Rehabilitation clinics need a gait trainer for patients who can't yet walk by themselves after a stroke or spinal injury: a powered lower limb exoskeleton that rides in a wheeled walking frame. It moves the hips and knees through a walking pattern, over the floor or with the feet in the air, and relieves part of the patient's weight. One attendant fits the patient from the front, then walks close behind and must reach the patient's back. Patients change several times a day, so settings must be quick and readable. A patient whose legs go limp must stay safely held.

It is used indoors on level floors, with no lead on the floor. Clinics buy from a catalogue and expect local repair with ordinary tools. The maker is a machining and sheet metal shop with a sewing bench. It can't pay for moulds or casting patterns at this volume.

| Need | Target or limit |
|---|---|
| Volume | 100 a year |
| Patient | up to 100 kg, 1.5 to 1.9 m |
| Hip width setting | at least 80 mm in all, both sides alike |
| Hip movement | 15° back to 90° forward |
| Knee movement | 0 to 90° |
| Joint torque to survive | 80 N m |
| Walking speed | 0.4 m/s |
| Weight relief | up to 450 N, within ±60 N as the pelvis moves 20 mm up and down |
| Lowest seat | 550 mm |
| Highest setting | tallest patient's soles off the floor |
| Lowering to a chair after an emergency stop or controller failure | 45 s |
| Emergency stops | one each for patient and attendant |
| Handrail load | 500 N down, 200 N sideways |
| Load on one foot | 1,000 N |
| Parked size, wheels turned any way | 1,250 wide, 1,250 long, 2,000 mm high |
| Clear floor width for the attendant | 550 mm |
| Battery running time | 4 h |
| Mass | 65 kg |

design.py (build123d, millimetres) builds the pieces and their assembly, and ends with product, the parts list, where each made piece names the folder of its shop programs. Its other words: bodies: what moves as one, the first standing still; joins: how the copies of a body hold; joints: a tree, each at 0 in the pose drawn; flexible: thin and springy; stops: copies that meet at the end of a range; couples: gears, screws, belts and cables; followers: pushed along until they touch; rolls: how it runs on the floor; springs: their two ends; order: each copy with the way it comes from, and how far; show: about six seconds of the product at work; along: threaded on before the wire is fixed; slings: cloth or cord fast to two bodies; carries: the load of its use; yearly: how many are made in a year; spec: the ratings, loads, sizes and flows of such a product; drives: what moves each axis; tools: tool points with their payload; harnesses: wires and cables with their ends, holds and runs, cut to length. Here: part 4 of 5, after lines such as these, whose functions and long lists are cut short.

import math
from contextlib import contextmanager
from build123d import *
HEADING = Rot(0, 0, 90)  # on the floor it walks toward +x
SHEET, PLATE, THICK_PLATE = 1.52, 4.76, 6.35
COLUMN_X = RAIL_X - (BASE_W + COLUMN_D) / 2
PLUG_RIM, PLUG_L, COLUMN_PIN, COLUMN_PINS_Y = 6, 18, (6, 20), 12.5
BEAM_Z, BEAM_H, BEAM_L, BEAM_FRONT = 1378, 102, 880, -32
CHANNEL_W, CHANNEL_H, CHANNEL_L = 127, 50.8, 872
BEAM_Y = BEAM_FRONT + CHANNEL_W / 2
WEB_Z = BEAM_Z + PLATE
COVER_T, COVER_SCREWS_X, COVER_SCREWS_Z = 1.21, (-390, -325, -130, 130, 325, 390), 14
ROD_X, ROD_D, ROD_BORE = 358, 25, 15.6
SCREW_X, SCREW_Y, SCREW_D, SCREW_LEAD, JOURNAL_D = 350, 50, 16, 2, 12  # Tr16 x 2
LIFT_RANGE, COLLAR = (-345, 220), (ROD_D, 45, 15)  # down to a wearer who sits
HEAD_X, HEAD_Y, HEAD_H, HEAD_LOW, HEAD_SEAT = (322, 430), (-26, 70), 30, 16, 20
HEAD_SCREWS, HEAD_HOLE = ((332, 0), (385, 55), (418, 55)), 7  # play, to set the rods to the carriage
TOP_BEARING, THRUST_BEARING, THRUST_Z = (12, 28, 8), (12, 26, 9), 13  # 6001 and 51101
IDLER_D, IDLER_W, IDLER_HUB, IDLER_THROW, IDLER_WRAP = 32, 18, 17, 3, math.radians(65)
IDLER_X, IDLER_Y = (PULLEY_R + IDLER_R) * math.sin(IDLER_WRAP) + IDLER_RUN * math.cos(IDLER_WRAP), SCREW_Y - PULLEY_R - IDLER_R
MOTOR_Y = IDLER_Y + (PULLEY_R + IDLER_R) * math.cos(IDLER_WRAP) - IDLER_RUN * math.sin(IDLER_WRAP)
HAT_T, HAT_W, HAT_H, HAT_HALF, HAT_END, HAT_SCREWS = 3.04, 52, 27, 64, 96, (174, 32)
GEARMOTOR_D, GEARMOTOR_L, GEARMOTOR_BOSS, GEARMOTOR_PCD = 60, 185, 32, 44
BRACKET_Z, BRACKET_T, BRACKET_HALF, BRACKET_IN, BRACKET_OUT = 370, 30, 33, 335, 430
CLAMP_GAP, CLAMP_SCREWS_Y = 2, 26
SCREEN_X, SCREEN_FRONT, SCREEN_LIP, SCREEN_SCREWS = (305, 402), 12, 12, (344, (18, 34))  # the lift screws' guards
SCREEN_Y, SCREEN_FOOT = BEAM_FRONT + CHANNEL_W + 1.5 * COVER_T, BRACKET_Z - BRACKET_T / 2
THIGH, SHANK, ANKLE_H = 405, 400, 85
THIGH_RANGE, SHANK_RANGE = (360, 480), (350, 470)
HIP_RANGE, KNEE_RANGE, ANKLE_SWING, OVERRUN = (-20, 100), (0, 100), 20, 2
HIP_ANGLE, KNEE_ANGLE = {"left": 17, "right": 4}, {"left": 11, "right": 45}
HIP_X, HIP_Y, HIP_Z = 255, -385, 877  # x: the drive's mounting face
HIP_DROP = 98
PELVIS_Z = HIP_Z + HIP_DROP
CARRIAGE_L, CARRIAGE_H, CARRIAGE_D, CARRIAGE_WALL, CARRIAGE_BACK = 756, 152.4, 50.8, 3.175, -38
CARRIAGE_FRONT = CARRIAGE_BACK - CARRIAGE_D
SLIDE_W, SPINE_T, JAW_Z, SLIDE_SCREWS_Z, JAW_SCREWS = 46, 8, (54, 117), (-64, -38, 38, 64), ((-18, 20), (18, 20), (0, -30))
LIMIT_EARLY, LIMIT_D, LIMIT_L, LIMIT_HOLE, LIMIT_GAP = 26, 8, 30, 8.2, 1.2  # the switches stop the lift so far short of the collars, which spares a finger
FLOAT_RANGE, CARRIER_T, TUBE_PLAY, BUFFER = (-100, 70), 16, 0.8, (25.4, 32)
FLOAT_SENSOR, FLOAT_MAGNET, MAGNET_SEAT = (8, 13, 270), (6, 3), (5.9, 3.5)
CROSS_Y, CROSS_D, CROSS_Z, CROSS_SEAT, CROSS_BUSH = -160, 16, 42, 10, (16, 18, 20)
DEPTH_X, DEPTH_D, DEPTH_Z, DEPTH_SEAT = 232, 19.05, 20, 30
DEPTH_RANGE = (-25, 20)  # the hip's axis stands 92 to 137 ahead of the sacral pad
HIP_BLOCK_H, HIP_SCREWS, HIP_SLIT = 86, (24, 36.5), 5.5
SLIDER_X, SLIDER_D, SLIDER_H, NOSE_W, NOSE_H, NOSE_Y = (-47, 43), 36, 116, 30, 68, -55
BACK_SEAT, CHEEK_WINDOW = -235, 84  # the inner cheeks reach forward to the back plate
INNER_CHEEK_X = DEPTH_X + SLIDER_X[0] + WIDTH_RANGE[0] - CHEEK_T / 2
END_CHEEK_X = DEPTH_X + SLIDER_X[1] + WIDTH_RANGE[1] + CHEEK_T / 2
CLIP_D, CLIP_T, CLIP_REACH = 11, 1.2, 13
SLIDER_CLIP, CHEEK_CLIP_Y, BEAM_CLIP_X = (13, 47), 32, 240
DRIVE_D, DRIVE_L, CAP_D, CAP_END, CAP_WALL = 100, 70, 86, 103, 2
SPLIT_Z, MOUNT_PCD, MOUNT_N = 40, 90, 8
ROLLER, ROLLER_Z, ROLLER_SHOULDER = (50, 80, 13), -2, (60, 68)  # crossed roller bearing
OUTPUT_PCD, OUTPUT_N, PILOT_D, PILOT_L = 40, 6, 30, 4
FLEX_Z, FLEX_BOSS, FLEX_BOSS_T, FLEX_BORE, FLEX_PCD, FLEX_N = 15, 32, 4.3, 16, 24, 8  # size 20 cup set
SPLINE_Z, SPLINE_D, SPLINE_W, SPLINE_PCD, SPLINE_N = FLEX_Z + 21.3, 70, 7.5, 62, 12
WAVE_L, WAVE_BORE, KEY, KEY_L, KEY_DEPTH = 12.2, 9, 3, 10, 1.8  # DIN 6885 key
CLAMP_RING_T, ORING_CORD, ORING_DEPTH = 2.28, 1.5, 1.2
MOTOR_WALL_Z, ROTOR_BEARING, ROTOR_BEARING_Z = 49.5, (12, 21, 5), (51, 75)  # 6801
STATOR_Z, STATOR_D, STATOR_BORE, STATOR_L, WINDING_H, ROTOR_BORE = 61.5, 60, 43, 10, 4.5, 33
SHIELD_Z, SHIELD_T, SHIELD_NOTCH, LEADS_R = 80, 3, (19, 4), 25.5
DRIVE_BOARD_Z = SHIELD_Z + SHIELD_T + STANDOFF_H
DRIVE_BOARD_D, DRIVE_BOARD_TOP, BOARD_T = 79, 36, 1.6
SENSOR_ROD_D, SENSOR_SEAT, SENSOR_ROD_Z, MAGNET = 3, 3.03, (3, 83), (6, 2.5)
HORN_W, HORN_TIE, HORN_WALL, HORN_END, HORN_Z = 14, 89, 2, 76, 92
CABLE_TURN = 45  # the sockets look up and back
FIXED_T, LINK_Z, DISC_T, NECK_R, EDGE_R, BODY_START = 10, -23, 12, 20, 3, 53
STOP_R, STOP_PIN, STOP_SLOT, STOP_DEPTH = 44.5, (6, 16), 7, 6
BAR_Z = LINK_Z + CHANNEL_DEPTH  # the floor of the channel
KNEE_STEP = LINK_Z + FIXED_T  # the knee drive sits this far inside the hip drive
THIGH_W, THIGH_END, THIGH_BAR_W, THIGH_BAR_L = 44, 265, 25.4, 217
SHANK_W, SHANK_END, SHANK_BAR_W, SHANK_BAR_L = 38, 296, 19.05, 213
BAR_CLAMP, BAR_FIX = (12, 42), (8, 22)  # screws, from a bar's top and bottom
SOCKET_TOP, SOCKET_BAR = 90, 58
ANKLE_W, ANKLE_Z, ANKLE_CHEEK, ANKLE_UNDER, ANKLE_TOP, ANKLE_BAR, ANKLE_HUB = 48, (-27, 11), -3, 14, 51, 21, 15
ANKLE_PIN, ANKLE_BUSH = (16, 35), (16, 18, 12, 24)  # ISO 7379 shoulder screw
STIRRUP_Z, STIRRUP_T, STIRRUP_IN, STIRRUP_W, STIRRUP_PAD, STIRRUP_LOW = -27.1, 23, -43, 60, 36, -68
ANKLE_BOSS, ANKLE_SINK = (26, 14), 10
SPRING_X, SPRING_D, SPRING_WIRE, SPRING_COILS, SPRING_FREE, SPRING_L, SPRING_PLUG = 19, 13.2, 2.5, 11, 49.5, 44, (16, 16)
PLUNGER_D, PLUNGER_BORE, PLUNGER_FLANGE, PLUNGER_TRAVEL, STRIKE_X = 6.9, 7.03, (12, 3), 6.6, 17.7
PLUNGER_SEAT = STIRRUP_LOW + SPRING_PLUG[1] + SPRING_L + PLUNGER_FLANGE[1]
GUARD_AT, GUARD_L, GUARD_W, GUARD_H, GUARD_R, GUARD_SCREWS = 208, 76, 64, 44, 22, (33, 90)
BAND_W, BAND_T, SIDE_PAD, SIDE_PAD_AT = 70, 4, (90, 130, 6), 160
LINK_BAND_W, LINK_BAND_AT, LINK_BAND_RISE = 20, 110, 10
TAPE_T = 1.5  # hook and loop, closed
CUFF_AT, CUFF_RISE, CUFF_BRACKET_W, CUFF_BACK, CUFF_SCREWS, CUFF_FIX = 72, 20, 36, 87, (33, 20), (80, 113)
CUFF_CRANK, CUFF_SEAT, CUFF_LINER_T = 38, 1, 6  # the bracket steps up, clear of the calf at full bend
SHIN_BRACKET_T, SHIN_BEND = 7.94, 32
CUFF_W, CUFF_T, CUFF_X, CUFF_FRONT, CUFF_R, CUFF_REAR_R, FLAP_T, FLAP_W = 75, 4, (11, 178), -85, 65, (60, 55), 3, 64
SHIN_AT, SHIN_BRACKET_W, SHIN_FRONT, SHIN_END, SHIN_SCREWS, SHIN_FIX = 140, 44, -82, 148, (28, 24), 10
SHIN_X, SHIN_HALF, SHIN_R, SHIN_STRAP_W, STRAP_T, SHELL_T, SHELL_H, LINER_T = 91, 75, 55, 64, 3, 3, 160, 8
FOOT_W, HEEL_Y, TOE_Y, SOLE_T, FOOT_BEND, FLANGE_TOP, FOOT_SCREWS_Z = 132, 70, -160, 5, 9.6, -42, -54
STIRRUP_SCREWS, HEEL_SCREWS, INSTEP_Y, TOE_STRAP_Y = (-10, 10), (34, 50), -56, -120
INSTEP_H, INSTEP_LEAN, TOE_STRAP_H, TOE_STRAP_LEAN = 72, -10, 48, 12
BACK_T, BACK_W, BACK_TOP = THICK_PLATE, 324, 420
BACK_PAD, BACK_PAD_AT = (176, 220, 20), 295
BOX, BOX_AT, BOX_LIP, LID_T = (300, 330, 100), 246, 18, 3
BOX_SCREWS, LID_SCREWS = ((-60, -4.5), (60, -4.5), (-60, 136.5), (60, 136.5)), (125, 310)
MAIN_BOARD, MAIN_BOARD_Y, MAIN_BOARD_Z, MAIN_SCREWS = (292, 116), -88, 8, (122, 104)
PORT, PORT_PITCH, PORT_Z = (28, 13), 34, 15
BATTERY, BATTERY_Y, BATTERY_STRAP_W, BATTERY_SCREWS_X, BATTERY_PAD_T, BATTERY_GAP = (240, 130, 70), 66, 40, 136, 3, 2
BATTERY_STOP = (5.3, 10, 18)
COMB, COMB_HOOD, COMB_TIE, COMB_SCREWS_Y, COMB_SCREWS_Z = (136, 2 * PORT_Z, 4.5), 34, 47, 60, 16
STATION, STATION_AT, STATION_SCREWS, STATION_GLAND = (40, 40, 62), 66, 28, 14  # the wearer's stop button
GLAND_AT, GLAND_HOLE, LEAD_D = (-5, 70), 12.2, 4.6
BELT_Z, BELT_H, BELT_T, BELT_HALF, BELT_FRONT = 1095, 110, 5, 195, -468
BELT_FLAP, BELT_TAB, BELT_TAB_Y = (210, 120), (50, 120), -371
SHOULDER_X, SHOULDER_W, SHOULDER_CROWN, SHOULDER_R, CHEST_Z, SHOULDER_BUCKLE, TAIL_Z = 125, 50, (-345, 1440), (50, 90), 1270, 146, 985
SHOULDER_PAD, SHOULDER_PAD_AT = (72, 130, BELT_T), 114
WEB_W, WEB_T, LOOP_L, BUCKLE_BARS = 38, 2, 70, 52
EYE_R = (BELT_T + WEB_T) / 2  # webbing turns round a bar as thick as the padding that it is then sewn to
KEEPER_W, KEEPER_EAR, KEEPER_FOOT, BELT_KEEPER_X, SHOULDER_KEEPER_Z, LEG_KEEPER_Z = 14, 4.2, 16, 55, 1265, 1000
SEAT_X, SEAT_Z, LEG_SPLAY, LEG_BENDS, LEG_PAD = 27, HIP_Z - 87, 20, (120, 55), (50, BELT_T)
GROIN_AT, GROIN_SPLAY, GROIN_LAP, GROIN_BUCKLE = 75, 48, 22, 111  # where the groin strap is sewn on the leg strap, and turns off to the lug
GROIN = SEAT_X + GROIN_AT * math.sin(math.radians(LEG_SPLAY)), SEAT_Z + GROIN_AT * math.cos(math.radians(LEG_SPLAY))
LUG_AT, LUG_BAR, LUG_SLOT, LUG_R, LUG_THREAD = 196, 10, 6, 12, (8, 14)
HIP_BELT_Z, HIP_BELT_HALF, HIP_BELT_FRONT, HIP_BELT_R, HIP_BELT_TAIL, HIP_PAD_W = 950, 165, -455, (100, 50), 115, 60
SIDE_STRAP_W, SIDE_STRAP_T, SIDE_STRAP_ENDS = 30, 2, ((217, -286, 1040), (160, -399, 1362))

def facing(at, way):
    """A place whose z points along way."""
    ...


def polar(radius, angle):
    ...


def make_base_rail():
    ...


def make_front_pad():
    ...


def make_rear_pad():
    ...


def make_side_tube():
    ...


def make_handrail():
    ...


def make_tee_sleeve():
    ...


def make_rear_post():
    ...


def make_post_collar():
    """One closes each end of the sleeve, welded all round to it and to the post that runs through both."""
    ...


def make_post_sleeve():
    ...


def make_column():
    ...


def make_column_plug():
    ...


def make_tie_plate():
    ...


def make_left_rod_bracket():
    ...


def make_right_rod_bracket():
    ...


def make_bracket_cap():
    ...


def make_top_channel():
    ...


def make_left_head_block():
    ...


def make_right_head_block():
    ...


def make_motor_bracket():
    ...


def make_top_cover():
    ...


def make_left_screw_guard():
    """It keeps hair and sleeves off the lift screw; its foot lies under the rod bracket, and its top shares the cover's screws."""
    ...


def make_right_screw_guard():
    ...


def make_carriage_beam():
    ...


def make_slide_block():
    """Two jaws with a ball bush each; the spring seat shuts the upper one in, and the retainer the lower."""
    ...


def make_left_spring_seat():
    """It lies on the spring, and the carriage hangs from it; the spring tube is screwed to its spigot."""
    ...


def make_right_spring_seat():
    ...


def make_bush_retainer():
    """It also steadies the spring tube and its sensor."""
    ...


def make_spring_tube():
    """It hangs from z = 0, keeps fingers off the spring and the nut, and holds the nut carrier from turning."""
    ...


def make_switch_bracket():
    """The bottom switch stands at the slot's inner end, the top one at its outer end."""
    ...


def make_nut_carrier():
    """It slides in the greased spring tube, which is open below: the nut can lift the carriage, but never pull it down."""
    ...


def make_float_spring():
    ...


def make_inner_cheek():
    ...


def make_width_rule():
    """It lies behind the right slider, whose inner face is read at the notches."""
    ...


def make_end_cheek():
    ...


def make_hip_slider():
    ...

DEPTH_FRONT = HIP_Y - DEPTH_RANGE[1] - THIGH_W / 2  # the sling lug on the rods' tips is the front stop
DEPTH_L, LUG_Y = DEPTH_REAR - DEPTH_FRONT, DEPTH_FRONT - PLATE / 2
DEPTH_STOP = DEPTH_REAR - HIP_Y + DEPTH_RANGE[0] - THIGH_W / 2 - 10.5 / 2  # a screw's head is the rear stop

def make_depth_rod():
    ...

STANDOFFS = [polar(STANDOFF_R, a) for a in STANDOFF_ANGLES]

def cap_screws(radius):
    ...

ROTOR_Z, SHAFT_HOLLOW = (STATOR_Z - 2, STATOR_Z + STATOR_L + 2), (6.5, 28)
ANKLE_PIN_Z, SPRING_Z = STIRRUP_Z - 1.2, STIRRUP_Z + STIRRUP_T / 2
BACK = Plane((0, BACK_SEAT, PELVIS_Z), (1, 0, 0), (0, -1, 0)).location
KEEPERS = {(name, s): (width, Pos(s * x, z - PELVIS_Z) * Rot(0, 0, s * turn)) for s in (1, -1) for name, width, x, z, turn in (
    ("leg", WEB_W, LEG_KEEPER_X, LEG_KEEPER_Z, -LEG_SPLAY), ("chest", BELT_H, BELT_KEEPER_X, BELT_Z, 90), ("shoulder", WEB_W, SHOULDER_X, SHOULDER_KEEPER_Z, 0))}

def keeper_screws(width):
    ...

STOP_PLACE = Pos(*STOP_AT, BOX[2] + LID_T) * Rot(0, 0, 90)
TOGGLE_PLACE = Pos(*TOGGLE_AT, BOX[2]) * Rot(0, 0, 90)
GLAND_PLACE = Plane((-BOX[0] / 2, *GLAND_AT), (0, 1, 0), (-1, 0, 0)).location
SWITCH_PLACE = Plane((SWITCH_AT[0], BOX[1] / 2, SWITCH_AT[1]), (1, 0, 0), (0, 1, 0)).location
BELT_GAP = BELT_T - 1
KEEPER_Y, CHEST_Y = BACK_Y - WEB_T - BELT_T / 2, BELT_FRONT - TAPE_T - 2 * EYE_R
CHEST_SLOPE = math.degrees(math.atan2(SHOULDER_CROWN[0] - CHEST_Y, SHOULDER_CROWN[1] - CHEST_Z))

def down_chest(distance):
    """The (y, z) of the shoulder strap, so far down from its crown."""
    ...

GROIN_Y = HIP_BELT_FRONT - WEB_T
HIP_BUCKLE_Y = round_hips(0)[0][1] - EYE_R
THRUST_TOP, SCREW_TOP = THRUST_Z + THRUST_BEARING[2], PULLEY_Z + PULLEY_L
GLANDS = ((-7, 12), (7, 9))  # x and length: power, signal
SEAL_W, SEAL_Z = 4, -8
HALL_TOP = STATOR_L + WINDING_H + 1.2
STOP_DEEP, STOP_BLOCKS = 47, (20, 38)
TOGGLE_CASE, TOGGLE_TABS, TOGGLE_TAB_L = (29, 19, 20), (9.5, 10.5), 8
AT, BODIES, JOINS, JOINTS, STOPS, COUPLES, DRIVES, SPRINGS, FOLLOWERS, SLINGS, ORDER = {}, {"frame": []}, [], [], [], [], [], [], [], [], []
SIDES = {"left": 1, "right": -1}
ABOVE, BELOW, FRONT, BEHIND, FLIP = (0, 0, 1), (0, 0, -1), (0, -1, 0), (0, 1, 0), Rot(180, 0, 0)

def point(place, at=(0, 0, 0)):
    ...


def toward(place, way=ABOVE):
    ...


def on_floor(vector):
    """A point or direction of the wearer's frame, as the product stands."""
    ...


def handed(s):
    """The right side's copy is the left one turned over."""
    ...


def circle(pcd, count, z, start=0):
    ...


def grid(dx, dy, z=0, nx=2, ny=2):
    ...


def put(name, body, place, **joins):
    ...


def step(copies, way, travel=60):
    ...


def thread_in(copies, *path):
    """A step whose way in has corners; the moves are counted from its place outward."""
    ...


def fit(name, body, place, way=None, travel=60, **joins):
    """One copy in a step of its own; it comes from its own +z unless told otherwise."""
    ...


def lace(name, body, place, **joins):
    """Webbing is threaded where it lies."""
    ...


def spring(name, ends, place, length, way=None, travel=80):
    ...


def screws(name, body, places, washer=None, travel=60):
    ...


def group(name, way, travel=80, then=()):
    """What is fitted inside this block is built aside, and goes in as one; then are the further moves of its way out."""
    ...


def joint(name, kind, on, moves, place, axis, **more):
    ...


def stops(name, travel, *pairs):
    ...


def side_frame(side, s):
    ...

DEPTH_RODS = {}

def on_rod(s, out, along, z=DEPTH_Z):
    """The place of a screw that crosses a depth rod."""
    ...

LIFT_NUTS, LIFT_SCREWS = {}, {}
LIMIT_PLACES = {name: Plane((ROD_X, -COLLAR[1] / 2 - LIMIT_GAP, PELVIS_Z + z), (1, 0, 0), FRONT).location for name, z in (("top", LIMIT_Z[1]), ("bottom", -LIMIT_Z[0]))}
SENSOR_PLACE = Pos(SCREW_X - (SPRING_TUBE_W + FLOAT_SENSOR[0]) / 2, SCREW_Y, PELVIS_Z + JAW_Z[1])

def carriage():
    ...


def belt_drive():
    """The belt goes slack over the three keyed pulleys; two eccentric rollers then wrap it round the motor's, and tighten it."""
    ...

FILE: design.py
def gantry():
    """One gear motor turns both lift screws by one toothed belt, under the top cover."""
    fit("Top channel", "frame", Pos(0, 0, BEAM_Z))
    for side, s in SIDES.items():
        with group(f"{side} head", ABOVE):
            head, at = fit(f"{side.title()} head block", "frame", Pos(0, 0, WEB_Z)), Pos(s * SCREW_X, SCREW_Y, WEB_Z)
            step([put("Top bearing outer ring", "frame", at, press=head), put("Top bearing inner ring", f"{side} screw", at)], BELOW)
        screws("Cap screw M6x20, thread lock", "frame", [Pos(s * x, y, BEAM_Z) * FLIP for x, y in HEAD_SCREWS])
    with group("carriage", BELOW, 120):
        carriage()
    joint("lift", "slide", "frame", "left carrier", Pos(ROD_X, 0, PELVIS_Z), ABOVE, range=list(LIFT_RANGE))
    joint("right lift", "slide", "frame", "right carrier", Pos(-ROD_X, 0, PELVIS_Z), ABOVE, range=list(LIFT_RANGE))
    joint("float", "slide", "left carrier", "carriage", Pos(ROD_X, 0, PELVIS_Z), ABOVE, range=list(FLOAT_RANGE), lifts_off=True, after={"lift": 120})
    for n, (side, s) in enumerate(SIDES.items(), 1):
        at, body = Pos(s * SCREW_X, SCREW_Y, WEB_Z), f"{side} screw"
        JOINS.append([f"Top bearing inner ring-{n}", LIFT_SCREWS[side], "press"])
        step([put("Thrust bearing seat", "frame", at * Pos(0, 0, THRUST_Z)), put("Thrust bearing washer", body, at * Pos(0, 0, THRUST_TOP - THRUST_BEARING[2] / 3))], ABOVE, 100)
        screws("Lock nut M12", body, [at * Pos(0, 0, THRUST_TOP)], travel=100)
        joint(body, "hinge", "frame", body, at, ABOVE)
        clamp = Pos(s * COLUMN_X, 0, BRACKET_Z) * handed(s)
        with group(f"{side} rod bracket", BELOW):
            bracket = fit(f"{side.title()} rod bracket", "frame", Pos(clamp.position))
            fit("Flanged bush 12", "frame", Pos(s * SCREW_X, SCREW_Y, BRACKET_Z + BRACKET_T / 2), press=bracket)
        screws("Set screw M6x20", "frame", [facing((s * ROD_X, -ROD_D / 2 - 20, BRACKET_Z), FRONT)])
        with group(f"{side} side frame", BELOW, 40):
            column = side_frame(side, s)
        step([put("Column pin", "frame", Pos(s * COLUMN_X, y, WEB_Z + HEAD_H - COLUMN_PIN[1]), press=f"{side.title()} head block-1") for y in (-COLUMN_PINS_Y, COLUMN_PINS_Y)], ABOVE)
        screws("Cap screw M10x25, thread lock", "frame", [Pos(s * COLUMN_X, 0, WEB_Z + HEAD_H)])
        fit("Bracket cap", "frame", clamp, (s, 0, 0), clamp=column)
        screws("Cap screw M6x40", "frame", [clamp * facing((BRACKET_OUT - COLUMN_X, y, 0), (1, 0, 0)) for y in (-CLAMP_SCREWS_Y, CLAMP_SCREWS_Y)])
    at = Pos(0, MOTOR_Y, WEB_Z)
    with group("lift motor", ABOVE, 200):
        bracket = fit("Motor bracket", "frame", at)
        step([put("Clinch nut M6", "frame", Pos(s * (IDLER_X + IDLER_THROW), IDLER_Y, WEB_Z + HAT_H) * FLIP, press=bracket) for s in SIDES.values()], BELOW)
        motor = [put("Lift motor", "frame", at * Pos(0, 0, HAT_H)), put("Lift motor shaft", "motor shaft", at * Pos(0, 0, HAT_H))]
        step(motor, BELOW, 100)
        screws("Cap screw M5x10, thread lock", "frame", [at * p for p in circle(GEARMOTOR_PCD, 4, HAT_H + HAT_T, 45)])
    screws("Cap screw M5x10, thread lock", "frame", [at * p for p in grid(*HAT_SCREWS, HAT_T)])
    joint("lift motor", "hinge", "frame", "motor shaft", at, ABOVE)
    DRIVES.append({"joint": "lift", "by": motor, "rated": 3000, "peak": 4500, "speed": 10})  # the screws lock themselves
    COUPLES.append({"follows": "left screw", "drive": "lift", "ratio": -360 / SCREW_LEAD, "between": [LIFT_SCREWS["left"], LIFT_NUTS["left"]], "unit": True})
    belt_drive()
    COUPLES.append({"follows": "right lift", "drive": "right screw", "ratio": -SCREW_LEAD / 360, "between": [LIFT_NUTS["right"], LIFT_SCREWS["right"]], "unit": True})
    cover = fit("Top cover", "frame", Pos(0, BEAM_Y, BEAM_Z + BEAM_H) * FLIP, ABOVE, 120)
    fit("Hole plug", "frame", Pos(SCREW_X, SCREW_Y, BEAM_Z + BEAM_H), snap=cover)
    for way, held in ((1, COVER_SCREWS_X[2:4]), (-1, COVER_SCREWS_X)):
        screws("Button screw M4x6", "frame", [facing((x, BEAM_Y + way * (CHANNEL_W / 2 + COVER_T), BEAM_Z + COVER_SCREWS_Z), (0, way, 0)) for x in held])
    for side, s in SIDES.items():  # the outer screws behind hold the cover and a guard
        fit(f"{side.title()} screw guard", "frame", Pos(0, 0, SCREEN_FOOT), BEHIND, 150)
        screws("Button screw M4x8", "frame", [facing((s * x, SCREEN_Y + COVER_T / 2, BEAM_Z + COVER_SCREWS_Z), BEHIND) for x in COVER_SCREWS_X[4:]])
        screws("Button screw M4x8", "frame", [Pos(s * SCREEN_SCREWS[0], y, SCREEN_FOOT - COVER_T) * FLIP for y in SCREEN_SCREWS[1]])


BOX_PLACE = Plane((0, BACK_SEAT, PELVIS_Z + BOX_AT), (-1, 0, 0), BEHIND).location
MAIN_PLACE, BATTERY_PLACE = BOX_PLACE * Pos(0, MAIN_BOARD_Y, MAIN_BOARD_Z), BOX_PLACE * Pos(0, BATTERY_Y, SHEET)
COMB_PLACES = {s: BOX_PLACE * Pos(0, MAIN_BOARD_Y) * Rot(0, 0, 90 + 90 * s) * Pos(BOX[0] / 2, 0) for s in SIDES.values()}
COMB_NAMES = {1: "Cable comb", -1: "Charger comb"}


def back_unit():
    body = "carriage"
    with group("back", FRONT, 140):
        plate = fit("Back plate", body, BACK)
        with group("control box", BEHIND):
            box = fit("Control box", body, BOX_PLACE)
            step([put("Clinch standoff", body, BOX_PLACE * Pos(0, MAIN_BOARD_Y) * at, press=box) for at in grid(*MAIN_SCREWS, nx=3)], FRONT)
            for at in grid(*LID_SCREWS, BOX[2] - SHEET, nx=3):
                thread_in([put("Clinch nut", body, BOX_PLACE * at * FLIP, press=box)], (0, -8, 0), (0, 0, -at.position.Y / 5), (0, 40, 0))
            for s, wall in COMB_PLACES.items():
                for y in (-COMB_SCREWS_Y, COMB_SCREWS_Y):
                    nut = put("Clinch nut", body, wall * facing((-SHEET, y, COMB_SCREWS_Z), (-1, 0, 0)), press=box)
                    thread_in([nut], toward(wall, (-10, 0, 0)), toward(wall, (0, -y / 2, 0)), (0, 100, 0))
        screws("Battery stop", body, [BOX_PLACE * Pos(*at, SHEET) for at in BOX_SCREWS], travel=120)
        screws("Cap screw M5x25, thread lock", body, [BOX_PLACE * Pos(*at, SHEET + BATTERY_STOP[2]) for at in BOX_SCREWS], travel=120)
        fit("Main board", body, MAIN_PLACE, travel=120)
        screws("Button screw M3x8", body, [MAIN_PLACE * at for at in grid(*MAIN_SCREWS, BOARD_T, nx=3)], travel=120)
        fit("Battery pad", body, BATTERY_PLACE, travel=120, glue=box)
        fit("Battery", body, BATTERY_PLACE * Pos(0, 0, BATTERY_GAP), travel=120)
        fit("Battery strap", body, BATTERY_PLACE, travel=120)
        screws("Button screw M5x8", body, [BATTERY_PLACE * at for at in grid(2 * BATTERY_SCREWS_X, 0, SHEET, ny=1)], travel=120)
        gland = BOX_PLACE * GLAND_PLACE
        fit("Cable gland", body, gland)
        thread_in([put("Thin nut M12x1.5", body, gland * Pos(0, 0, -SHEET) * FLIP)], toward(gland, (0, 0, -12)), (0, 100, 0))
        fit("Rocker switch", body, BOX_PLACE * SWITCH_PLACE, snap=box)
    screws("Button screw M8x20, thread lock", body, [BACK * at for at in grid(2 * INNER_CHEEK_X, 2 * CROSS_Z, BACK_T)])
    return plate


def box_lid():
    """The attendant has a stop button here, and a lever that runs the lift up or down while it is held."""
    body, stop = "carriage", BOX_PLACE * STOP_PLACE
    with group("lid", BEHIND, 46, [(0, 0, 700)]):
        fit("Box lid", body, BOX_PLACE * Pos(0, 0, BOX[2]))
        step([put("Stop button body", body, stop), put("Stop button head", body, stop)], BEHIND)
        fit("Stop button nut", body, stop * Pos(0, 0, -LID_T) * FLIP)
        fit("Stop button contacts", body, stop, FRONT)
        fit("Lift switch", body, BOX_PLACE * TOGGLE_PLACE, FRONT)
        fit("Lift switch nut", body, BOX_PLACE * TOGGLE_PLACE * Pos(0, 0, LID_T))
    screws("Button screw M4x8", body, [BOX_PLACE * at for at in grid(*LID_SCREWS, BOX[2] + LID_T, nx=3)], travel=30)


def fit_keeper(name, s, **joins):
    width, place = KEEPERS[name, s]
    return fit("Belt keeper" if width == BELT_H else "Strap keeper", "carriage", BACK * place * Pos(0, 0, BACK_T), **joins)


def screw_keepers(*names):
    screws("Button screw M5x10, thread lock", "carriage", [BACK * place * at * Pos(0, 0, BACK_T + KEEPER_EAR) for (name, _), (width, place) in KEEPERS.items() if name in names for at in keeper_screws(width)])


def harness(plate):
    """The wearer sits in two leg straps, each hung from the back plate and from a lug on the depth rods; chest belt and shoulder straps keep the trunk upright."""
    body, leg_straps = "carriage", []
    with group("pelvic harness", FRONT):
        padding = fit("Hip pad", body, Pos(0, 0, HIP_BELT_Z))
        closure = fit("Buckle", body, Pos(0, HIP_BUCKLE_Y, HIP_BELT_Z) * Rot(0, 90, 0), FRONT)
        belt = lace("Hip belt", body, Pos(0, 0, HIP_BELT_Z), sew=padding, tie=closure)
        fit("Sacral pad", body, BACK * Pos(0, HIP_BELT_Z - PELVIS_Z, BACK_T + WEB_T + BELT_T), ABOVE, 100, glue=padding)
        for s in SIDES.values():
            place = Pos(s * SEAT_X, 0, SEAT_Z) * Rot(0, s * LEG_SPLAY, 0)
            leg_straps.append(lace("Leg strap", body, place, sew=(belt, padding), tie=fit_keeper("leg", s)))
            fit("Leg pad", body, place, toward(place, (s, 0, 0)), sew=leg_straps[-1])
    screw_keepers("leg")
    for (side, s), strap in zip(SIDES.items(), leg_straps):
        groin = Pos(s * GROIN[0], GROIN_Y, GROIN[1]) * Rot(0, s * GROIN_SPLAY, 0)
        lace("Groin strap", body, groin, sew=strap, tie=fit("Buckle", body, groin * Pos(0, 0, GROIN_BUCKLE), FRONT))
        SLINGS.append([lace("Sling loop", body, groin * Pos(0, LUG_Y - GROIN_Y, LUG_AT)), body, f"{side} pelvis"])
    with group("chest harness", FRONT):
        belt, front = fit("Chest belt", body, Pos(0, 0, BELT_Z)), Plane((0, BELT_FRONT - BELT_T / 2, BELT_Z), (1, 0, 0), FRONT).location
        tapes = {}
        for s in SIDES.values():
            place = Pos(0, 0, BELT_Z) * handed(s)
            tapes[s] = fit("Belt tape", body, place, FRONT, 120, sew=belt)
            fit("Belt wing", body, place, ABOVE, 120, sew=tapes[s])
        fit("Belt flap", body, front * Pos(0, 0, TAPE_T), sew=tapes.values())
        bridges = [fit_keeper("chest", s) for s in SIDES.values()]
        for s in SIDES.values():
            place = Pos(s * SHOULDER_X, 0, 0)
            front = place * Pos(0, *down_chest(SHOULDER_BUCKLE)) * Rot(-CHEST_SLOPE, 0, 0)
            fit("Belt tab", body, Plane((s * (BELT_HALF + BELT_T / 2), BELT_TAB_Y, BELT_Z), BEHIND, (s, 0, 0)).location, sew=belt)
            buckle = fit("Buckle", body, front, FRONT)
            lace("Adjusting strap", body, place, sew=tapes[s], tie=buckle)
            strap, anchor = fit("Shoulder strap", body, place), fit_keeper("shoulder", s)
            loop = lace("Webbing loop", body, front * Pos(0, 0, BUCKLE_BARS / 2) * FLIP, sew=strap)
            cushion = fit("Shoulder pad", body, front * Plane((0, EYE_R + WEB_T / 2, SHOULDER_BUCKLE - SHOULDER_PAD_AT), (1, 0, 0), BEHIND).location, (s, 0, 0), 80, sew=loop)
            lace("Webbing loop", body, place * Pos(0, KEEPER_Y, SHOULDER_KEEPER_Z - KEEPER_W / 2) * FLIP, sew=strap, tie=anchor)
            low, high = [Vector(s * x, y, z) for x, y, z in SIDE_STRAP_ENDS]
            out = (high - low).cross(Vector(BEHIND)) * -s
            fit("Side strap", body, Plane((low + high) / 2, high - low, out).location, sew=(belt, cushion))
    screw_keepers("chest", "shoulder")
    fit("Back pad", body, BACK * Pos(0, BACK_PAD_AT, BACK_T), glue=plate)
    fit("Lumbar pad", body, BACK * Pos(0, BELT_Z - PELVIS_Z, BACK_T + BELT_GAP + BELT_T), glue=bridges)
    return leg_straps


DRIVE_UNITS = {}


def drive(name, fixed, moving, place, output):
    """A joint drive: frameless motor, strain wave gear, crossed roller bearing, output encoder and servo board."""
    rotor, up, down = f"{name} rotor", toward(place), toward(place, BELOW)

    def at(z):
        return place * Pos(0, 0, z)

    def ball_bearing(z, **outer_join):
        rings = [put("Rotor bearing outer ring", fixed, at(z), **outer_join), put("Rotor bearing inner ring", rotor, at(z))]
        step(rings, up)
        return rings[1]

    housing = fit("Gear housing", fixed, place)
    with group(f"{name} output", down, 100):
        hub = fit("Output hub", moving, output)
        step([put("Output bearing outer ring", fixed, at(ROLLER_Z), press=housing), put("Output bearing inner ring", moving, at(ROLLER_Z), press=hub)], down)  # push fits, clamped by plate and link
        rod = fit("Sensor rod", moving, at(SENSOR_ROD_Z[0]), glue=hub)
    flexspline = fit("Flexspline", moving, output * Pos(0, 0, SPLINE_Z), travel=80)
    fit("Clamp ring", moving, output * Pos(0, 0, FLEX_Z + FLEX_BOSS_T), travel=80)
    screws("Cap screw M5x16, 12.9, thread lock", moving, [output * p for p in circle(FLEX_PCD, FLEX_N, FLEX_Z + FLEX_BOSS_T + CLAMP_RING_T)])  # 9 N m each: they grip 130 N m
    fit("Circular spline", fixed, at(SPLINE_Z))
    screws("Cap screw M3x16, thread lock", fixed, [place * p for p in circle(SPLINE_PCD, SPLINE_N, SPLINE_Z + SPLINE_W)])
    fit("O-ring", fixed, at(SPLIT_Z - ORING_DEPTH / 2))
    with group(f"{name} motor", up):
        case = fit("Motor housing", fixed, place)
        front = ball_bearing(ROTOR_BEARING_Z[0], press=case)
        stator = fit("Stator", fixed, at(STATOR_Z), glue=case)
        with group(f"{name} rotor", up):
            shaft = fit("Rotor shaft", rotor, place, press=front)
            magnets = fit("Rotor", rotor, at(ROTOR_Z[0]), glue=shaft)
        JOINS.append([ball_bearing(ROTOR_BEARING_Z[1]), shaft, "press"])
        fit("End shield", fixed, place)
        screws("Board standoff", fixed, [at(SHIELD_Z + SHIELD_T) * Pos(*p) for p in STANDOFFS])
        fit("Key", rotor, place * Plane((0, WAVE_BORE / 2 - KEY_DEPTH, SPLINE_Z + WAVE_L / 2), ABOVE, BEHIND).location, travel=8)
        generator = fit("Wave generator", rotor, at(SPLINE_Z), down)
        fit("Circlip", rotor, at(SPLINE_Z - 1), down)
    screws("Cap screw M4x45, thread lock", fixed, [place * p * FLIP for p in circle(MOUNT_PCD, 4, 4.5)])
    with group(f"{name} magnet", up):
        holder = fit("Magnet holder", moving, at(SENSOR_ROD_Z[1]), glue=rod)
        fit("Encoder magnet", moving, at(SENSOR_ROD_Z[1]), glue=holder)
    board = fit("Drive board", fixed, at(DRIVE_BOARD_Z))
    last = screws("Button screw M3x5", fixed, [at(DRIVE_BOARD_Z + BOARD_T) * Pos(*p) for p in STANDOFFS])[-1]
    cap = fit("Drive cap", fixed, place)
    for screw_place in cap_screws(CAP_D / 2)[1:]:
        fit("Button screw M3x8", fixed, place * screw_place)
    joint(rotor, "hinge", fixed, rotor, place, (1, 0, 0) if "knee" in name else (-1, 0, 0))
    COUPLES.append({"follows": rotor, "drive": name, "ratio": -100, "between": [generator, flexspline], "unit": True})
    # The sling and the floor carry the body. The drives swing the legs and never hold them raised: the wearer sits down and rises with both soles on the floor.
    DRIVES.append({"joint": name, "by": [stator, magnets], "rated": 35, "peak": 80, "speed": 160 if "knee" in name else 90})
    DRIVE_UNITS[name] = {"place": place, "board": board, "stator": stator, "cap": cap, "body": fixed, "after": last}


def powered_joint(name, plate_name, link_name, fixed, moving, place, turn, travel, angle, s):
    """turn is +1 if bending the joint turns the link anticlockwise about the drive's z."""
    output, inside = place * Rot(0, 0, turn * angle), toward(place, BELOW)
    with group(f"{name} drive", toward(place)):
        drive(name, fixed, moving, place * Rot(0, 0, -s * CABLE_TURN), output)
    with group(f"{name} plate", inside):
        plate = fit(plate_name, fixed, place)
        fit("Shaft seal", fixed, place * Pos(0, 0, SEAL_Z), inside, press=plate)
        fit("Stop pin", fixed, place * Pos(*polar(STOP_R, 90 + turn * sum(travel) / 2)) * FLIP, press=plate)
    screws("Cap screw M4x16, thread lock", fixed, [place * p * FLIP for p in circle(MOUNT_PCD, MOUNT_N, 4.2 - FIXED_T, 180 / MOUNT_N)])
    link = fit(link_name, moving, output, inside)
    screws("Cap screw M5x25, thread lock", moving, [output * p * FLIP for p in circle(OUTPUT_PCD, OUTPUT_N, LINK_Z + 5.5)])
    joint(name, "hinge", fixed, moving, place, (turn * s, 0, 0), range=[end - angle for end in travel])
    return output, link


def length_clamp(name, link, link_place, fixed, moving, bar, top, length, travel):
    """Two screws through the link's slot draw the bar into its channel."""
    clamps = screws("Cap screw M6x20", moving, [link_place * Pos(0, -top - y, ROLLER_Z) for y in BAR_CLAMP], washer=6)
    reach = [end - length for end in travel]
    joint(name, "slide", fixed, moving, link_place * Pos(0, -top, BAR_Z), toward(link_place, FRONT), range=reach, holds_by=[bar, link], after={"lift": 100})
    stops(name, reach, *[(screw, link) for screw in clamps])


def cuff_place(link_place, y, z, s):
    return link_place * Plane((0, y, z), BELOW, (0, -s, 0)).location


def foot(side, s, ankle):
    body = f"{side} foot"
    place = ankle * Plane((0, 0, STIRRUP_IN - FOOT_W / 2), (0, 0, s), BEHIND).location
    up = toward(place)

    def side_screws(ys, t):
        for way in (1, -1):
            screws("Button screw M4x8", body, [place * facing((way * (FOOT_W / 2 + t), y, FOOT_SCREWS_Z), (way, 0, 0)) for y in ys], washer=4)

    with group(f"{side} foot plate", toward(ankle, BELOW)):
        plate = fit("Foot plate", body, place)
        fit("Sole", body, place * Pos(0, (HEEL_Y + TOE_Y) / 2, -ANKLE_H), toward(place, BELOW), glue=plate)
        fit("Heel cup", body, place * Pos(0, 0, FOOT_SCREWS_Z), toward(place, BEHIND))
        for name, y, lean in (("Instep", INSTEP_Y, INSTEP_LEAN), ("Toe", TOE_STRAP_Y, TOE_STRAP_LEAN)):
            at = place * Pos(0, y, FOOT_SCREWS_Z) * Rot(lean, 0, 0) * Rot(0, 0, 90 + 90 * s)
            tape = fit(f"{name} tape", body, at, up, sew=fit(f"{name} strap", body, at, up))
            fit(f"{name} tongue", body, at, up, sew=tape)
        side_screws((*HEEL_SCREWS, INSTEP_Y, TOE_STRAP_Y), STRAP_T)
    screws("Button screw M6x16, thread lock", body, [ankle * Pos(x, FOOT_SCREWS_Z, STIRRUP_IN - THICK_PLATE) * FLIP for x in STIRRUP_SCREWS], travel=30)


def ankle_joint(side, s, ankle):
    """Two preloaded plungers hold the foot level against 3 N m, twice what a limp one in its shoe asks."""
    upper, lower, inside = f"{side} lower shank", f"{side} foot", toward(ankle, BELOW)
    block = fit("Ankle block", upper, ankle)
    bar = fit("Shank bar", upper, ankle * Pos(0, ANKLE_BAR, BAR_Z), inside)
    screws("Cap screw M6x20, thread lock", upper, [ankle * Pos(0, ANKLE_BAR + y, ANKLE_Z[1] - ANKLE_SINK) for y in BAR_FIX])
    step([put("Stop pin", upper, ankle * facing((x, ANKLE_UNDER, SPRING_Z), BEHIND), press=block) for x in (-STRIKE_X, STRIKE_X)], toward(ankle, FRONT))
    strikes = BODIES[upper][-2:]
    with group(f"{side} stirrup", toward(ankle, FRONT)):
        stirrup = fit("Stirrup", lower, ankle)
        for way in (1, -1):
            fit("Flanged bush 16", lower, ankle * facing((0, 0, SPRING_Z + way * STIRRUP_T / 2), (0, 0, way)), press=stirrup)
        for x, strike in zip((-SPRING_X, SPRING_X), strikes):
            body, place = f"{side} {'heel' if s * x > 0 else 'toe'} plunger", ankle * facing((x, PLUNGER_SEAT, SPRING_Z), BEHIND)
            plunger = fit("Ankle plunger", body, place, toward(place, BELOW), 90)
            spring("Ankle spring", (lower, body), place * Pos(0, 0, -PLUNGER_FLANGE[1] - SPRING_L), SPRING_L, toward(place, BELOW))
            plug = fit("Set screw M16x16, thread lock", lower, ankle * facing((x, STIRRUP_LOW, SPRING_Z), FRONT))
            joint(body, "slide", lower, body, place, toward(place), range=[-PLUNGER_TRAVEL, 0])
            stops(body, (-PLUNGER_TRAVEL, 0), (plunger, plug), (plunger, stirrup))
            FOLLOWERS.append({"joint": body, "between": [plunger, strike], "toward": 1})
    fit("Ankle pin, thread lock", upper, ankle * Pos(0, 0, ANKLE_PIN_Z + ANKLE_PIN[1]) * FLIP)
    joint(f"{side} ankle", "hinge", upper, lower, ankle * Pos(0, 0, SPRING_Z), (-1, 0, 0), range=[-ANKLE_SWING, ANKLE_SWING], after={"lift": 100})
    stops(f"{side} ankle", (-ANKLE_SWING, ANKLE_SWING), (stirrup, block), (stirrup, block))
    return bar


def lower_leg(side, s, knee):
    thigh, shank, inside = f"{side} lower thigh", f"{side} shank", toward(knee, BELOW)
    place, link = powered_joint(f"{side} knee", "Knee plate", "Shank link", thigh, shank, knee, s, KNEE_RANGE, KNEE_ANGLE[side], s)
    thigh_bar = fit("Thigh bar", thigh, knee * Pos(0, SOCKET_BAR, BAR_Z - KNEE_STEP), inside)
    screws("Cap screw M6x20, thread lock", thigh, [knee * Pos(0, SOCKET_BAR + y, ROLLER_Z - KNEE_STEP) for y in BAR_FIX])
    ankle = place * Pos(0, -SHANK, 0)
    with group(f"{side} ankle", inside):
        bar = ankle_joint(side, s, ankle)
    length_clamp(f"{side} shank length", link, place, shank, f"{side} lower shank", bar, SHANK - ANKLE_BAR - SHANK_BAR_L, SHANK, SHANK_RANGE)
    foot(side, s, ankle)
    at = cuff_place(place, -SHIN_AT, LINK_Z, s)
    fit("Shin bracket", shank, at, inside)
    screws("Cap screw M4x16, thread lock", shank, [at * Plane.YZ.location * p for p in grid(*SHIN_SCREWS, SHIN_BRACKET_T)])
    with group(f"{side} shin cuff", toward(at, (1, 1, 0))):
        strap = fit("Shin strap", shank, at)
        fit("Shin tape", shank, at, travel=80, sew=strap)
        shell = fit("Shin shell", shank, at, travel=140, glue=strap)
        fit("Shin liner", shank, at, travel=180, glue=shell)
    screws("Button screw M4x12", shank, [at * facing((SHIN_X + x, SHIN_FRONT + STRAP_T + SHELL_T, 0), BEHIND) for x in (-SHIN_FIX, SHIN_FIX)])
    at = cuff_place(knee, CUFF_AT, -FIXED_T - CUFF_SEAT, s)
    fit(f"{side.title()} cuff bracket", thigh, at, inside)
    screws("Button screw M4x12", thigh, [at * Plane.YZ.location * p for p in grid(*CUFF_SCREWS, THICK_PLATE)])
    with group(f"{side} thigh cuff", toward(knee, BEHIND)):
        middle, band = at * Pos(0, 0, -s * CUFF_RISE), at * Pos(0, 0, -s * CUFF_CRANK)
        cuff = fit("Thigh cuff", thigh, middle)
        shell = fit("Cuff shell", thigh, band, travel=100, glue=cuff)
        fit("Cuff liner", thigh, middle, travel=100, glue=shell)
        fit("Cuff flap", thigh, middle, travel=100, sew=(cuff, fit("Cuff tape", thigh, middle, travel=100, sew=cuff)))
    screws("Button screw M4x12", thigh, [band * facing((x, CUFF_BACK - CUFF_T - SHELL_T, 0), FRONT) for x in CUFF_FIX])
    return thigh_bar


def hip_place(s):
    return Plane((s * HIP_X, HIP_Y, HIP_Z), (0, s, 0), (s, 0, 0)).location


STATION_PLACE = hip_place(1) * Plane((-STATION[2] / 2, HIP_DROP + STATION_AT, PLATE + STATION[1] / 2), FRONT, (-1, 0, 0)).location


def wearers_stop(body, neck):
    """A second stop button stands beside the left hip, a hand's breadth from the rail."""
    with group("wearer's stop", (1, 0, 0)):
        fit("Stop bracket", body, neck)
        step([put("Stop station", body, STATION_PLACE), put("Stop station head", body, STATION_PLACE)], (1, 0, 0))
        screws("Button screw M4x10", body, [neck * Pos(0, STATION_AT) * at * FLIP for at in grid(STATION_SCREWS, 0, ny=1)])


def leg(side, s):
    mount, thigh, hip, neck = f"{side} hip mount", f"{side} thigh", hip_place(s), hip_place(s) * Pos(0, HIP_DROP)
    rear_stop = fit("Button screw M6x16, thread lock", f"{side} pelvis", on_rod(s, DEPTH_D / 2, DEPTH_STOP))
    block = fit("Hip block", mount, Plane((s * DEPTH_X, HIP_Y, PELVIS_Z), (s, 0, 0), (0, -s, 0)).location, FRONT, 100)
    front_stop = fit("Sling lug", f"{side} pelvis", Plane((s * DEPTH_X, LUG_Y, PELVIS_Z), (s, 0, 0), (0, -s, 0)).location, FRONT)
    screws("Cap screw M8x16, thread lock", f"{side} pelvis", [facing((s * DEPTH_X, DEPTH_FRONT - PLATE, PELVIS_Z + z), FRONT) for z in (-DEPTH_Z, DEPTH_Z)])
    joint(f"{side} depth", "slide", f"{side} pelvis", mount, Pos(s * DEPTH_X, HIP_Y, PELVIS_Z), FRONT, range=list(DEPTH_RANGE), holds_by=[block, DEPTH_RODS[side]])
    stops(f"{side} depth", DEPTH_RANGE, (block, rear_stop), (block, front_stop))
    with group(f"{side} leg", (s, 0, 0), 20):
        place, link = powered_joint(f"{side} hip", "Hip plate", "Thigh link", mount, thigh, hip, -s, HIP_RANGE, HIP_ANGLE[side], s)
        with group(f"{side} lower leg", (-s, 0, 0)):
            bar = lower_leg(side, s, place * Pos(0, -THIGH, KNEE_STEP))
        length_clamp(f"{side} thigh length", link, place, thigh, f"{side} lower thigh", bar, THIGH - SOCKET_BAR - THIGH_BAR_L, THIGH, THIGH_RANGE)
        at = place * Pos(0, -GUARD_AT, ROLLER_Z)
        cover = fit("Clamp cover", thigh, at)
        screws("Button screw M4x10", thigh, [at * p for p in grid(*GUARD_SCREWS, 3)])
        fit("Thigh band", thigh, at, travel=80, sew=fit("Band tape", thigh, at, glue=cover))  # it peels off for the key
        fit("Side pad", thigh, place * Pos(0, -SIDE_PAD_AT, LINK_Z) * FLIP, glue=link)
        fit("Link band", thigh, place * Pos(0, -LINK_BAND_AT), glue=link)
    lower, clamp, upper = [[neck * Pos(0, row * HIP_SCREWS[1]) * at for at in grid(HIP_SCREWS[0], 0, ny=1)] for row in (-1, 0, 1)]
    screws("Cap screw M6x20, thread lock", mount, lower + (upper if side == "right" else []), travel=40)
    screws("Cap screw M6x35", mount, clamp, travel=40)
    if side == "left":
        wearers_stop(mount, neck)
        screws("Cap screw M6x25, thread lock", mount, [at * Pos(0, 0, PLATE) for at in upper], travel=40)


gantry()
back_plate = back_unit()
for side, s in SIDES.items():
    leg(side, s)


# ---- Wiring

HARNESSES, PORT_GROMMETS, CORES = [], {1: [], -1: []}, ("white", "brown", "green", "yellow")


def spot(place, at=(0, 0, 0)):
    return point(HEADING * place, at)


def terminal(copy, kind, place, at, out, row, **more):
    return {"on": copy, "by": kind, "at": spot(place, at), "out": toward(HEADING * place, out), "row": toward(HEADING * place, row), **more}


def socket(board, number, **more):
    return {"board": board, "ref": f"J{number}", **more}


def hold(place, at, along, **by):
    return {**by, "at": spot(place, at), "along": toward(HEADING * place, along)}


def cable_clip(body, at, up, to_screw):
    screw = Plane(at, to_screw, up).location
    clip = fit("Cable clip", body, screw * Pos(-CLIP_REACH, 0, 0))
    screws("Button screw M4x8", body, [screw * Pos(0, 0, 2 * CLIP_T)], washer=4)
    return hold(screw, (-CLIP_REACH, 0, CLIP_D / 2 + CLIP_T), BEHIND, by=clip)


def motor_leads(name, unit):
    place, hall = unit["place"], zip(("+3V3", "HALL1", "HALL2", "HALL3", "NTC", "GND"), ("red", "yellow", "green", "blue", "white", "black"))
    HARNESSES.append({
        "name": f"{name} phases", "after": unit["after"],
        "ends": {"winding": terminal(unit["stator"], "lead", place, (-LEADS_R, 0, STATOR_Z + STATOR_L + WINDING_H), ABOVE, FRONT, pitch=3), "board": socket(unit["board"], 3)},
        "runs": [["winding", LENGTH["phases"], "board"]],
        "wires": [[net, f"winding.{k}", f"board.{k}", f"AWG20 PTFE {colour}", 6] for k, (net, colour) in enumerate(zip("UVW", ("yellow", "green", "blue")), 1)]})
    HARNESSES.append({
        "name": f"{name} sensors", "after": unit["after"],
        "ends": {"hall": terminal(unit["stator"], "lead", place, (LEADS_R, 0, STATOR_Z + HALL_TOP), ABOVE, BEHIND, pitch=1.25), "board": socket(unit["board"], 4)},
        "runs": [["hall", LENGTH["hall"], "board"]],
        "wires": [[net, f"hall.{k}", f"board.{k}", f"AWG28 PTFE {colour}", 0.02] for k, (net, colour) in enumerate(hall, 1)]})

def twin_cable(name, number, s, port_z, far_ends, far_split, holds, way, power, signals, loop=(), far_seal=()):
    """A power and a screened signal cable in one braid, from a window of the control box; in a loop they hang bare.

    In each grommet an adhesive-lined shrink sleeve makes one round, tight bundle of them."""
    tails, wall = LENGTH["lift tails" if name == "lift" else "drive tails"], COMB_PLACES[s] * Pos(0, -s * port_z, PORT_Z)
    hood, closed = f"{COMB_NAMES[s]}-1", f"@{COMB_NAMES[s].lower()}"
    PORT_GROMMETS[s].append(put("Lift grommet" if name == "lift" else "Grommet", "carriage", wall * facing((COMB_HOOD, 0, 0), (1, 0, 0)), press=hood))
    trunk = [{"via": via, "cover": cover} for via, cover in ((["box seal", LENGTH["seal"], "near"], "shrink"), (["near", *way], "braid"), (loop and [way[-1], *loop], "ties"), (far_seal, "shrink")) if via]
    split = trunk[-1]["via"][-1]
    HARNESSES.append({
        "name": f"{name} cable", "after": f"Button screw M4x8-{len(AT['Button screw M4x8'])}",  # the screw of its last clip
        "ends": {"box power": socket("Main board-1", number, keyed="label and length"), "box signal": socket("Main board-1", number + 1, keyed="label and length"), **far_ends},
        "holds": {"box seal": hold(wall, (COMB_HOOD - HORN_WALL / 2, 0, 0), (1, 0, 0), by=PORT_GROMMETS[s][-1], after=closed),
                  "near": hold(wall, (COMB_TIE, 0, 0), (1, 0, 0), tie=hood, after=closed), "far": far_split, **holds},
        "runs": [["box power", tails[0], "box seal"], ["box signal", tails[1], "box seal"], *trunk, [split, tails[2], "power"], [split, tails[3], "signal"]],
        "cables": [{"kind": "2x1.0 robot cable", "d": 6.1, "from": "box power", "to": "power", "cores": [[net, str(k), str(k), ("red", "black")[k - 1], 6] for k, net in enumerate(power, 1)]},
                   {"kind": f"{len(signals)}x0.14 screened twisted pair robot cable", "d": 3.2 + 0.3 * len(signals), "from": "box signal", "to": "signal",
                    "cores": [[net, str(k), str(k), CORES[k - 1], 0.05] for k, net in enumerate(signals, 1)]}]})


def drive_cable(name, k, s, port_z, holds, way, loop=()):
    """The horn is threaded on the cable, and slid up to the cap once the plugs are in."""
    unit = DRIVE_UNITS[name]
    body, place = unit["body"], unit["place"]
    with group(f"{name} horn", toward(place, BEHIND), 16):
        horn = fit("Cable horn", body, place, glue=unit["cap"])
        grommet = fit("Grommet", body, place * facing((0, HORN_END, HORN_Z), BEHIND), toward(place, FRONT), press=horn)
    screw = fit("Button screw M3x8", body, place * cap_screws(CAP_D / 2 + HORN_WALL)[0])
    seal, tie = hold(place, (0, HORN_END - HORN_WALL / 2, HORN_Z), BEHIND, by=grommet, after=screw), hold(place, (0, HORN_TIE, HORN_Z), BEHIND, tie=horn, after=screw)
    motor_leads(name, unit)
    twin_cable(name, 2 * k - 1, s, port_z, {"power": socket(unit["board"], 1), "signal": socket(unit["board"], 2)}, tie, {**holds, "drive seal": seal},
               way, (f"+24V_{k}>+24V", "GND"), ("CANH", "CANL", "GND", f"ADDR_{k}>ADDR"), loop, ["far", LENGTH["seal"], "drive seal"])


def close_ports():
    """Each comb is threaded on its cables, and slid up to the box once the plugs are in."""
    for s, wall in COMB_PLACES.items():
        with group(COMB_NAMES[s].lower(), (s, 0, 0), 16):
            fit(COMB_NAMES[s], "carriage", wall, glue="Control box-1")
            step(PORT_GROMMETS[s], (-s, 0, 0))
        screws("Button screw M4x8", "carriage", [wall * facing((COMB[2], y, COMB_SCREWS_Z), (1, 0, 0)) for y in (-COMB_SCREWS_Y, COMB_SCREWS_Y)])
    fit("Charger bung", "carriage", COMB_PLACES[-1] * Plane((0, PORT_PITCH, PORT_Z), BEHIND, (1, 0, 0)).location, press="Charger comb-1")


def box_wiring():
    board, top = "Main board-1", SHEET + BATTERY_GAP + BATTERY[2]
    HARNESSES.append({
        "name": "battery lead", "after": "Rocker switch-1",
        "ends": {"pack": terminal("Battery-1", "lead", BOX_PLACE, (30, BATTERY_Y - BATTERY[1] / 2, 60), FRONT, (1, 0, 0), pitch=6), "board": socket(board, 11)},
        "runs": [["pack", LENGTH["battery"], "board"]],
        "wires": [["GND", "pack.1", "board.1", "AWG12 silicone black", 20], ["BATT", "pack.2", "board.2", "AWG12 silicone red", 20]]})
    HARNESSES.append({
        "name": "main switch", "after": "Rocker switch-1",
        "ends": {"switch": terminal("Rocker switch-1", "spade 4.8", BOX_PLACE * SWITCH_PLACE, (0, 0, -17.1), BELOW, (1, 0, 0), pitch=7), "board": socket(board, 12)},
        "holds": {"tape": hold(BOX_PLACE, (-58, 20, top + 2), BEHIND, by="tape", on="Battery-1")},
        "runs": [["switch", LENGTH["switch"][0], "tape", LENGTH["switch"][1], "board"]],
        "wires": [["LOGIC", "switch.1", "board.1", "AWG22 red", 0.5], ["ON", "switch.2", "board.2", "AWG22 orange", 0.5]]})
    lengths = LENGTH["attendant's stop"]
    ends = {name: terminal("Stop button contacts-1", "ferrule", BOX_PLACE * STOP_PLACE, (0, way * STOP_BLOCKS[1] / 2, 8 - STOP_DEEP), (0, way, 0), (1, 0, 0), pitch=10) for name, way in (("in", 1), ("out", -1))}
    HARNESSES.append({
        "name": "attendant's stop", "after": "Rocker switch-1", "ends": {**ends, "board": socket(board, 13, keyed="length")},
        "runs": [["in", lengths[0], "board"], ["out", lengths[1], "board"]],
        "wires": [[net, f"{'out' if pin % 2 else 'in'}.{pin // 2 + 1}", f"board.{pin + 1}", "AWG22 yellow", 0.1] for pin, net in enumerate(("VSW", "CHAIN_A", "VSW", "CHAIN_B"))]})
    toggle, tip, (along, across) = BOX_PLACE * TOGGLE_PLACE, -TOGGLE_CASE[2] - TOGGLE_TAB_L, TOGGLE_TABS
    poles = {name: terminal("Lift switch-1", "spade 6.3", toggle, (way * along / 2, way * across / 2, tip), BELOW, (way, 0, 0), pitch=along) for name, way in (("down", 1), ("up", -1))}
    HARNESSES.append({
        "name": "lift lever", "after": "Rocker switch-1", "ends": {**poles, "board": socket(board, 17)},
        "runs": [[name, length, "board"] for name, length in zip(poles, LENGTH["lever"])],
        "wires": [["RESCUE", "down.1", "board.1", "AWG18 silicone red", 4], ["LOWER", "down.2", "board.2", "AWG18 silicone orange", 4],
                  ["GND", "up.1", "board.3", "AWG22 silicone black", 0.01], ["RAISE", "up.2", "board.4", "AWG22 silicone white", 0.01]]})
    lengths = LENGTH["wearer's stop"]
    HARNESSES.append({
        "name": "wearer's stop", "after": "@wearer's stop",
        "ends": {"station": terminal("Stop station-1", "mould", STATION_PLACE, (0, 0, -STATION[2] - STATION_GLAND), BELOW, BEHIND), "board": socket(board, 14, keyed="length", fitted_in_place=True)},
        "holds": {"gland": hold(BOX_PLACE * GLAND_PLACE, (0, 0, 16), ABOVE, by="Cable gland-1")},
        "runs": [["station", lengths[0], "gland", lengths[1], "board"]],
        "cables": [{"kind": "4x0.25 robot cable", "d": LEAD_D, "from": "station", "to": "board",
                    "cores": [[net, str(k), str(k), CORES[k - 1], 0.1] for k, net in enumerate(("CHAIN_A", "COIL_A", "CHAIN_B", "COIL_B"), 1)]}]})


def limit_leads(lift):
    """The leads of the limit switches and the float sensor join the lift cable at the box, and end in its signal plug."""
    lift["holds"]["beam top"] = hold(Pos(), (BEAM_CLIP_X + 30, CARRIAGE_FRONT + 6, PELVIS_Z + CARRIAGE_H / 2 + 3.5), (1, 0, 0), by="tape", on="Carriage beam-1")
    lift["holds"]["beam front"] = hold(Pos(), (ROD_X - 20, CARRIAGE_FRONT - 2, PELVIS_Z - 10), BELOW, by="tape", on="Carriage beam-1")
    lift["holds"]["jaw"] = hold(Pos(), (ROD_X - SLIDE_W / 2 - 2, -12, PELVIS_Z + JAW_Z[1] - 22), BEHIND, by="tape", on="Slide block-1")
    lengths = LENGTH["limits"]
    lift["runs"] += [["near", lengths[0], "beam top", lengths[1], "top"], ["beam top", lengths[2], on_floor((ROD_X - 35, CARRIAGE_FRONT - 8, PELVIS_Z + CARRIAGE_H / 2)), "beam front", lengths[3], "bottom"],
                     ["beam top", LENGTH["float"][0], "jaw", LENGTH["float"][1], "float"]]
    for k, (name, place) in enumerate(LIMIT_PLACES.items(), 1):
        lift["ends"][name] = terminal(f"Limit switch-{k}", "mould", place, (0, 0, LIMIT_L + 4), ABOVE, BEHIND)
    lift["ends"]["float"] = terminal("Float sensor-1", "mould", SENSOR_PLACE, (0, -FLOAT_SENSOR[1] / 2, -20), FRONT, ABOVE)
    for k, name in enumerate((*LIMIT_PLACES, "float")):
        cores = zip(("VSW", name.upper(), "GND"), ("brown", "black", "blue"))
        lift["cables"].append({"kind": "3x0.14 sensor cable", "d": 2.9, "from": "box signal", "to": name,
                               "cores": [[net, str(4 + 3 * k + pin), str(pin), colour, 0.02] for pin, (net, colour) in enumerate(cores, 1)]})


LENGTH = {"phases": 24, "hall": 18, "seal": 14, "drive tails": (33, 36, 35.5, 38), "lift tails": (33, 44, 46, 49), "hip": (150, 255), "knee": (165, 97, 780), "lift": (235, 640),
          "battery": 105, "switch": (122, 97), "attendant's stop": (140, 140), "wearer's stop": (320, 100), "lever": (130, 130),
          "limits": (225, 145, 150, 165), "float": (110, 60)}  # free lengths between holds; the knee's loop reaches with the longest thigh raised to 100 degrees

for k, (side, s) in enumerate(SIDES.items()):
    clip = cable_clip("carriage", (s * END_CHEEK_X, CROSS_Y + CHEEK_CLIP_Y, PELVIS_Z + SLIDER_H / 2), ABOVE, BEHIND)
    drive_cable(f"{side} hip", 2 * k + 1, s, -PORT_PITCH, {"clip": clip}, [LENGTH["hip"][0], "clip", LENGTH["hip"][1], on_floor((s * 345, -200, PELVIS_Z + 55)), "far"])
    clips = {name: cable_clip(f"{side} pelvis", (s * (DEPTH_X + SLIDER_CLIP[0]), CROSS_Y - SLIDER_D / 2, PELVIS_Z + way * SLIDER_CLIP[1]), FRONT, (-s, 0, 0)) for name, way in (("upper", 1), ("lower", -1))}
    drive_cable(f"{side} knee", 2 * k + 2, s, 0, clips, [LENGTH["knee"][0], "upper", LENGTH["knee"][1], "lower"], [LENGTH["knee"][2], on_floor((s * 320, -180, 620)), "far"])
motor, glands = Pos(0, MOTOR_Y, WEB_Z + HAT_H - GEARMOTOR_L), zip(("power", "signal"), GLANDS)
twin_cable("lift", 9, 1, PORT_PITCH, {name: terminal("Lift motor-1", "mould", motor, (x, 0, -length), BELOW, BEHIND) for name, (x, length) in glands}, hold(motor, (0, 0, -57), BELOW),
           {"clip": cable_clip("carriage", (BEAM_CLIP_X, CARRIAGE_BACK - CARRIAGE_D / 2, PELVIS_Z + CARRIAGE_H / 2), ABOVE, (-1, 0, 0))},
           [LENGTH["lift"][0], "clip", LENGTH["lift"][1], on_floor((130, 60, PELVIS_Z + 30)), "far"], ("LIFT_A", "LIFT_B"), ("+3V3", "ENC_A", "ENC_B", "GND"))
limit_leads(HARNESSES[-1])
close_ports()
box_wiring()
box_lid()
leg_straps = harness(back_plate)


def copies(name, piece):
    return [place * piece for place in AT[name]]


if __name__ == "__main__":
    assembly = Compound(children=[
        *copies("Base rail", make_base_rail()),  # Base rail
        *copies("Front pad", make_front_pad()),  # Front pad
        *copies("Rear pad", make_rear_pad()),  # Rear pad
        *copies("Side tube", make_side_tube()),  # Side tube
        *copies("Handrail", make_handrail()),  # Handrail
        *copies("Tee sleeve", make_tee_sleeve()),  # Tee sleeve
        *copies("Rear post", make_rear_post()),  # Rear post
        *copies("Post sleeve", make_post_sleeve()),  # Post sleeve
        *copies("Post collar", make_post_collar()),  # Post collar
        *copies("Column", make_column()),  # Column
        *copies("Column plug", make_column_plug()),  # Column plug
        *copies("Tie plate", make_tie_plate()),  # Tie plate
        *copies("Left rod bracket", make_left_rod_bracket()),  # Left rod bracket
        *copies("Right rod bracket", make_right_rod_bracket()),  # Right rod bracket
        *copies("Bracket cap", make_bracket_cap()),  # Bracket cap
        *copies("Top channel", make_top_channel()),  # Top channel
        *copies("Left head block", make_left_head_block()),  # Left head block
        *copies("Right head block", make_right_head_block()),  # Right head block
        *copies("Motor bracket", make_motor_bracket()),  # Motor bracket
        *copies("Top cover", make_top_cover()),  # Top cover
        *copies("Left screw guard", make_left_screw_guard()),  # Left screw guard
        *copies("Right screw guard", make_right_screw_guard()),  # Right screw guard
        *copies("Carriage beam", make_carriage_beam()),  # Carriage beam
        *copies("Slide block", make_slide_block()),  # Slide block
        *copies("Left spring seat", make_left_spring_seat()),  # Left spring seat
        *copies("Right spring seat", make_right_spring_seat()),  # Right spring seat
        *copies("Bush retainer", make_bush_retainer()),  # Bush retainer
        *copies("Spring tube", make_spring_tube()),  # Spring tube
        *copies("Switch bracket", make_switch_bracket()),  # Switch bracket
        *copies("Nut carrier", make_nut_carrier()),  # Nut carrier
        *copies("Float spring", make_float_spring()),  # Float spring
        *copies("Inner cheek", make_inner_cheek()),  # Inner cheek
        *copies("Width rule", make_width_rule()),  # Width rule
        *copies("End cheek", make_end_cheek()),  # End cheek
        *copies("Hip slider", make_hip_slider()),  # Hip slider
        *copies("Depth rod", make_depth_rod()),  # Depth rod
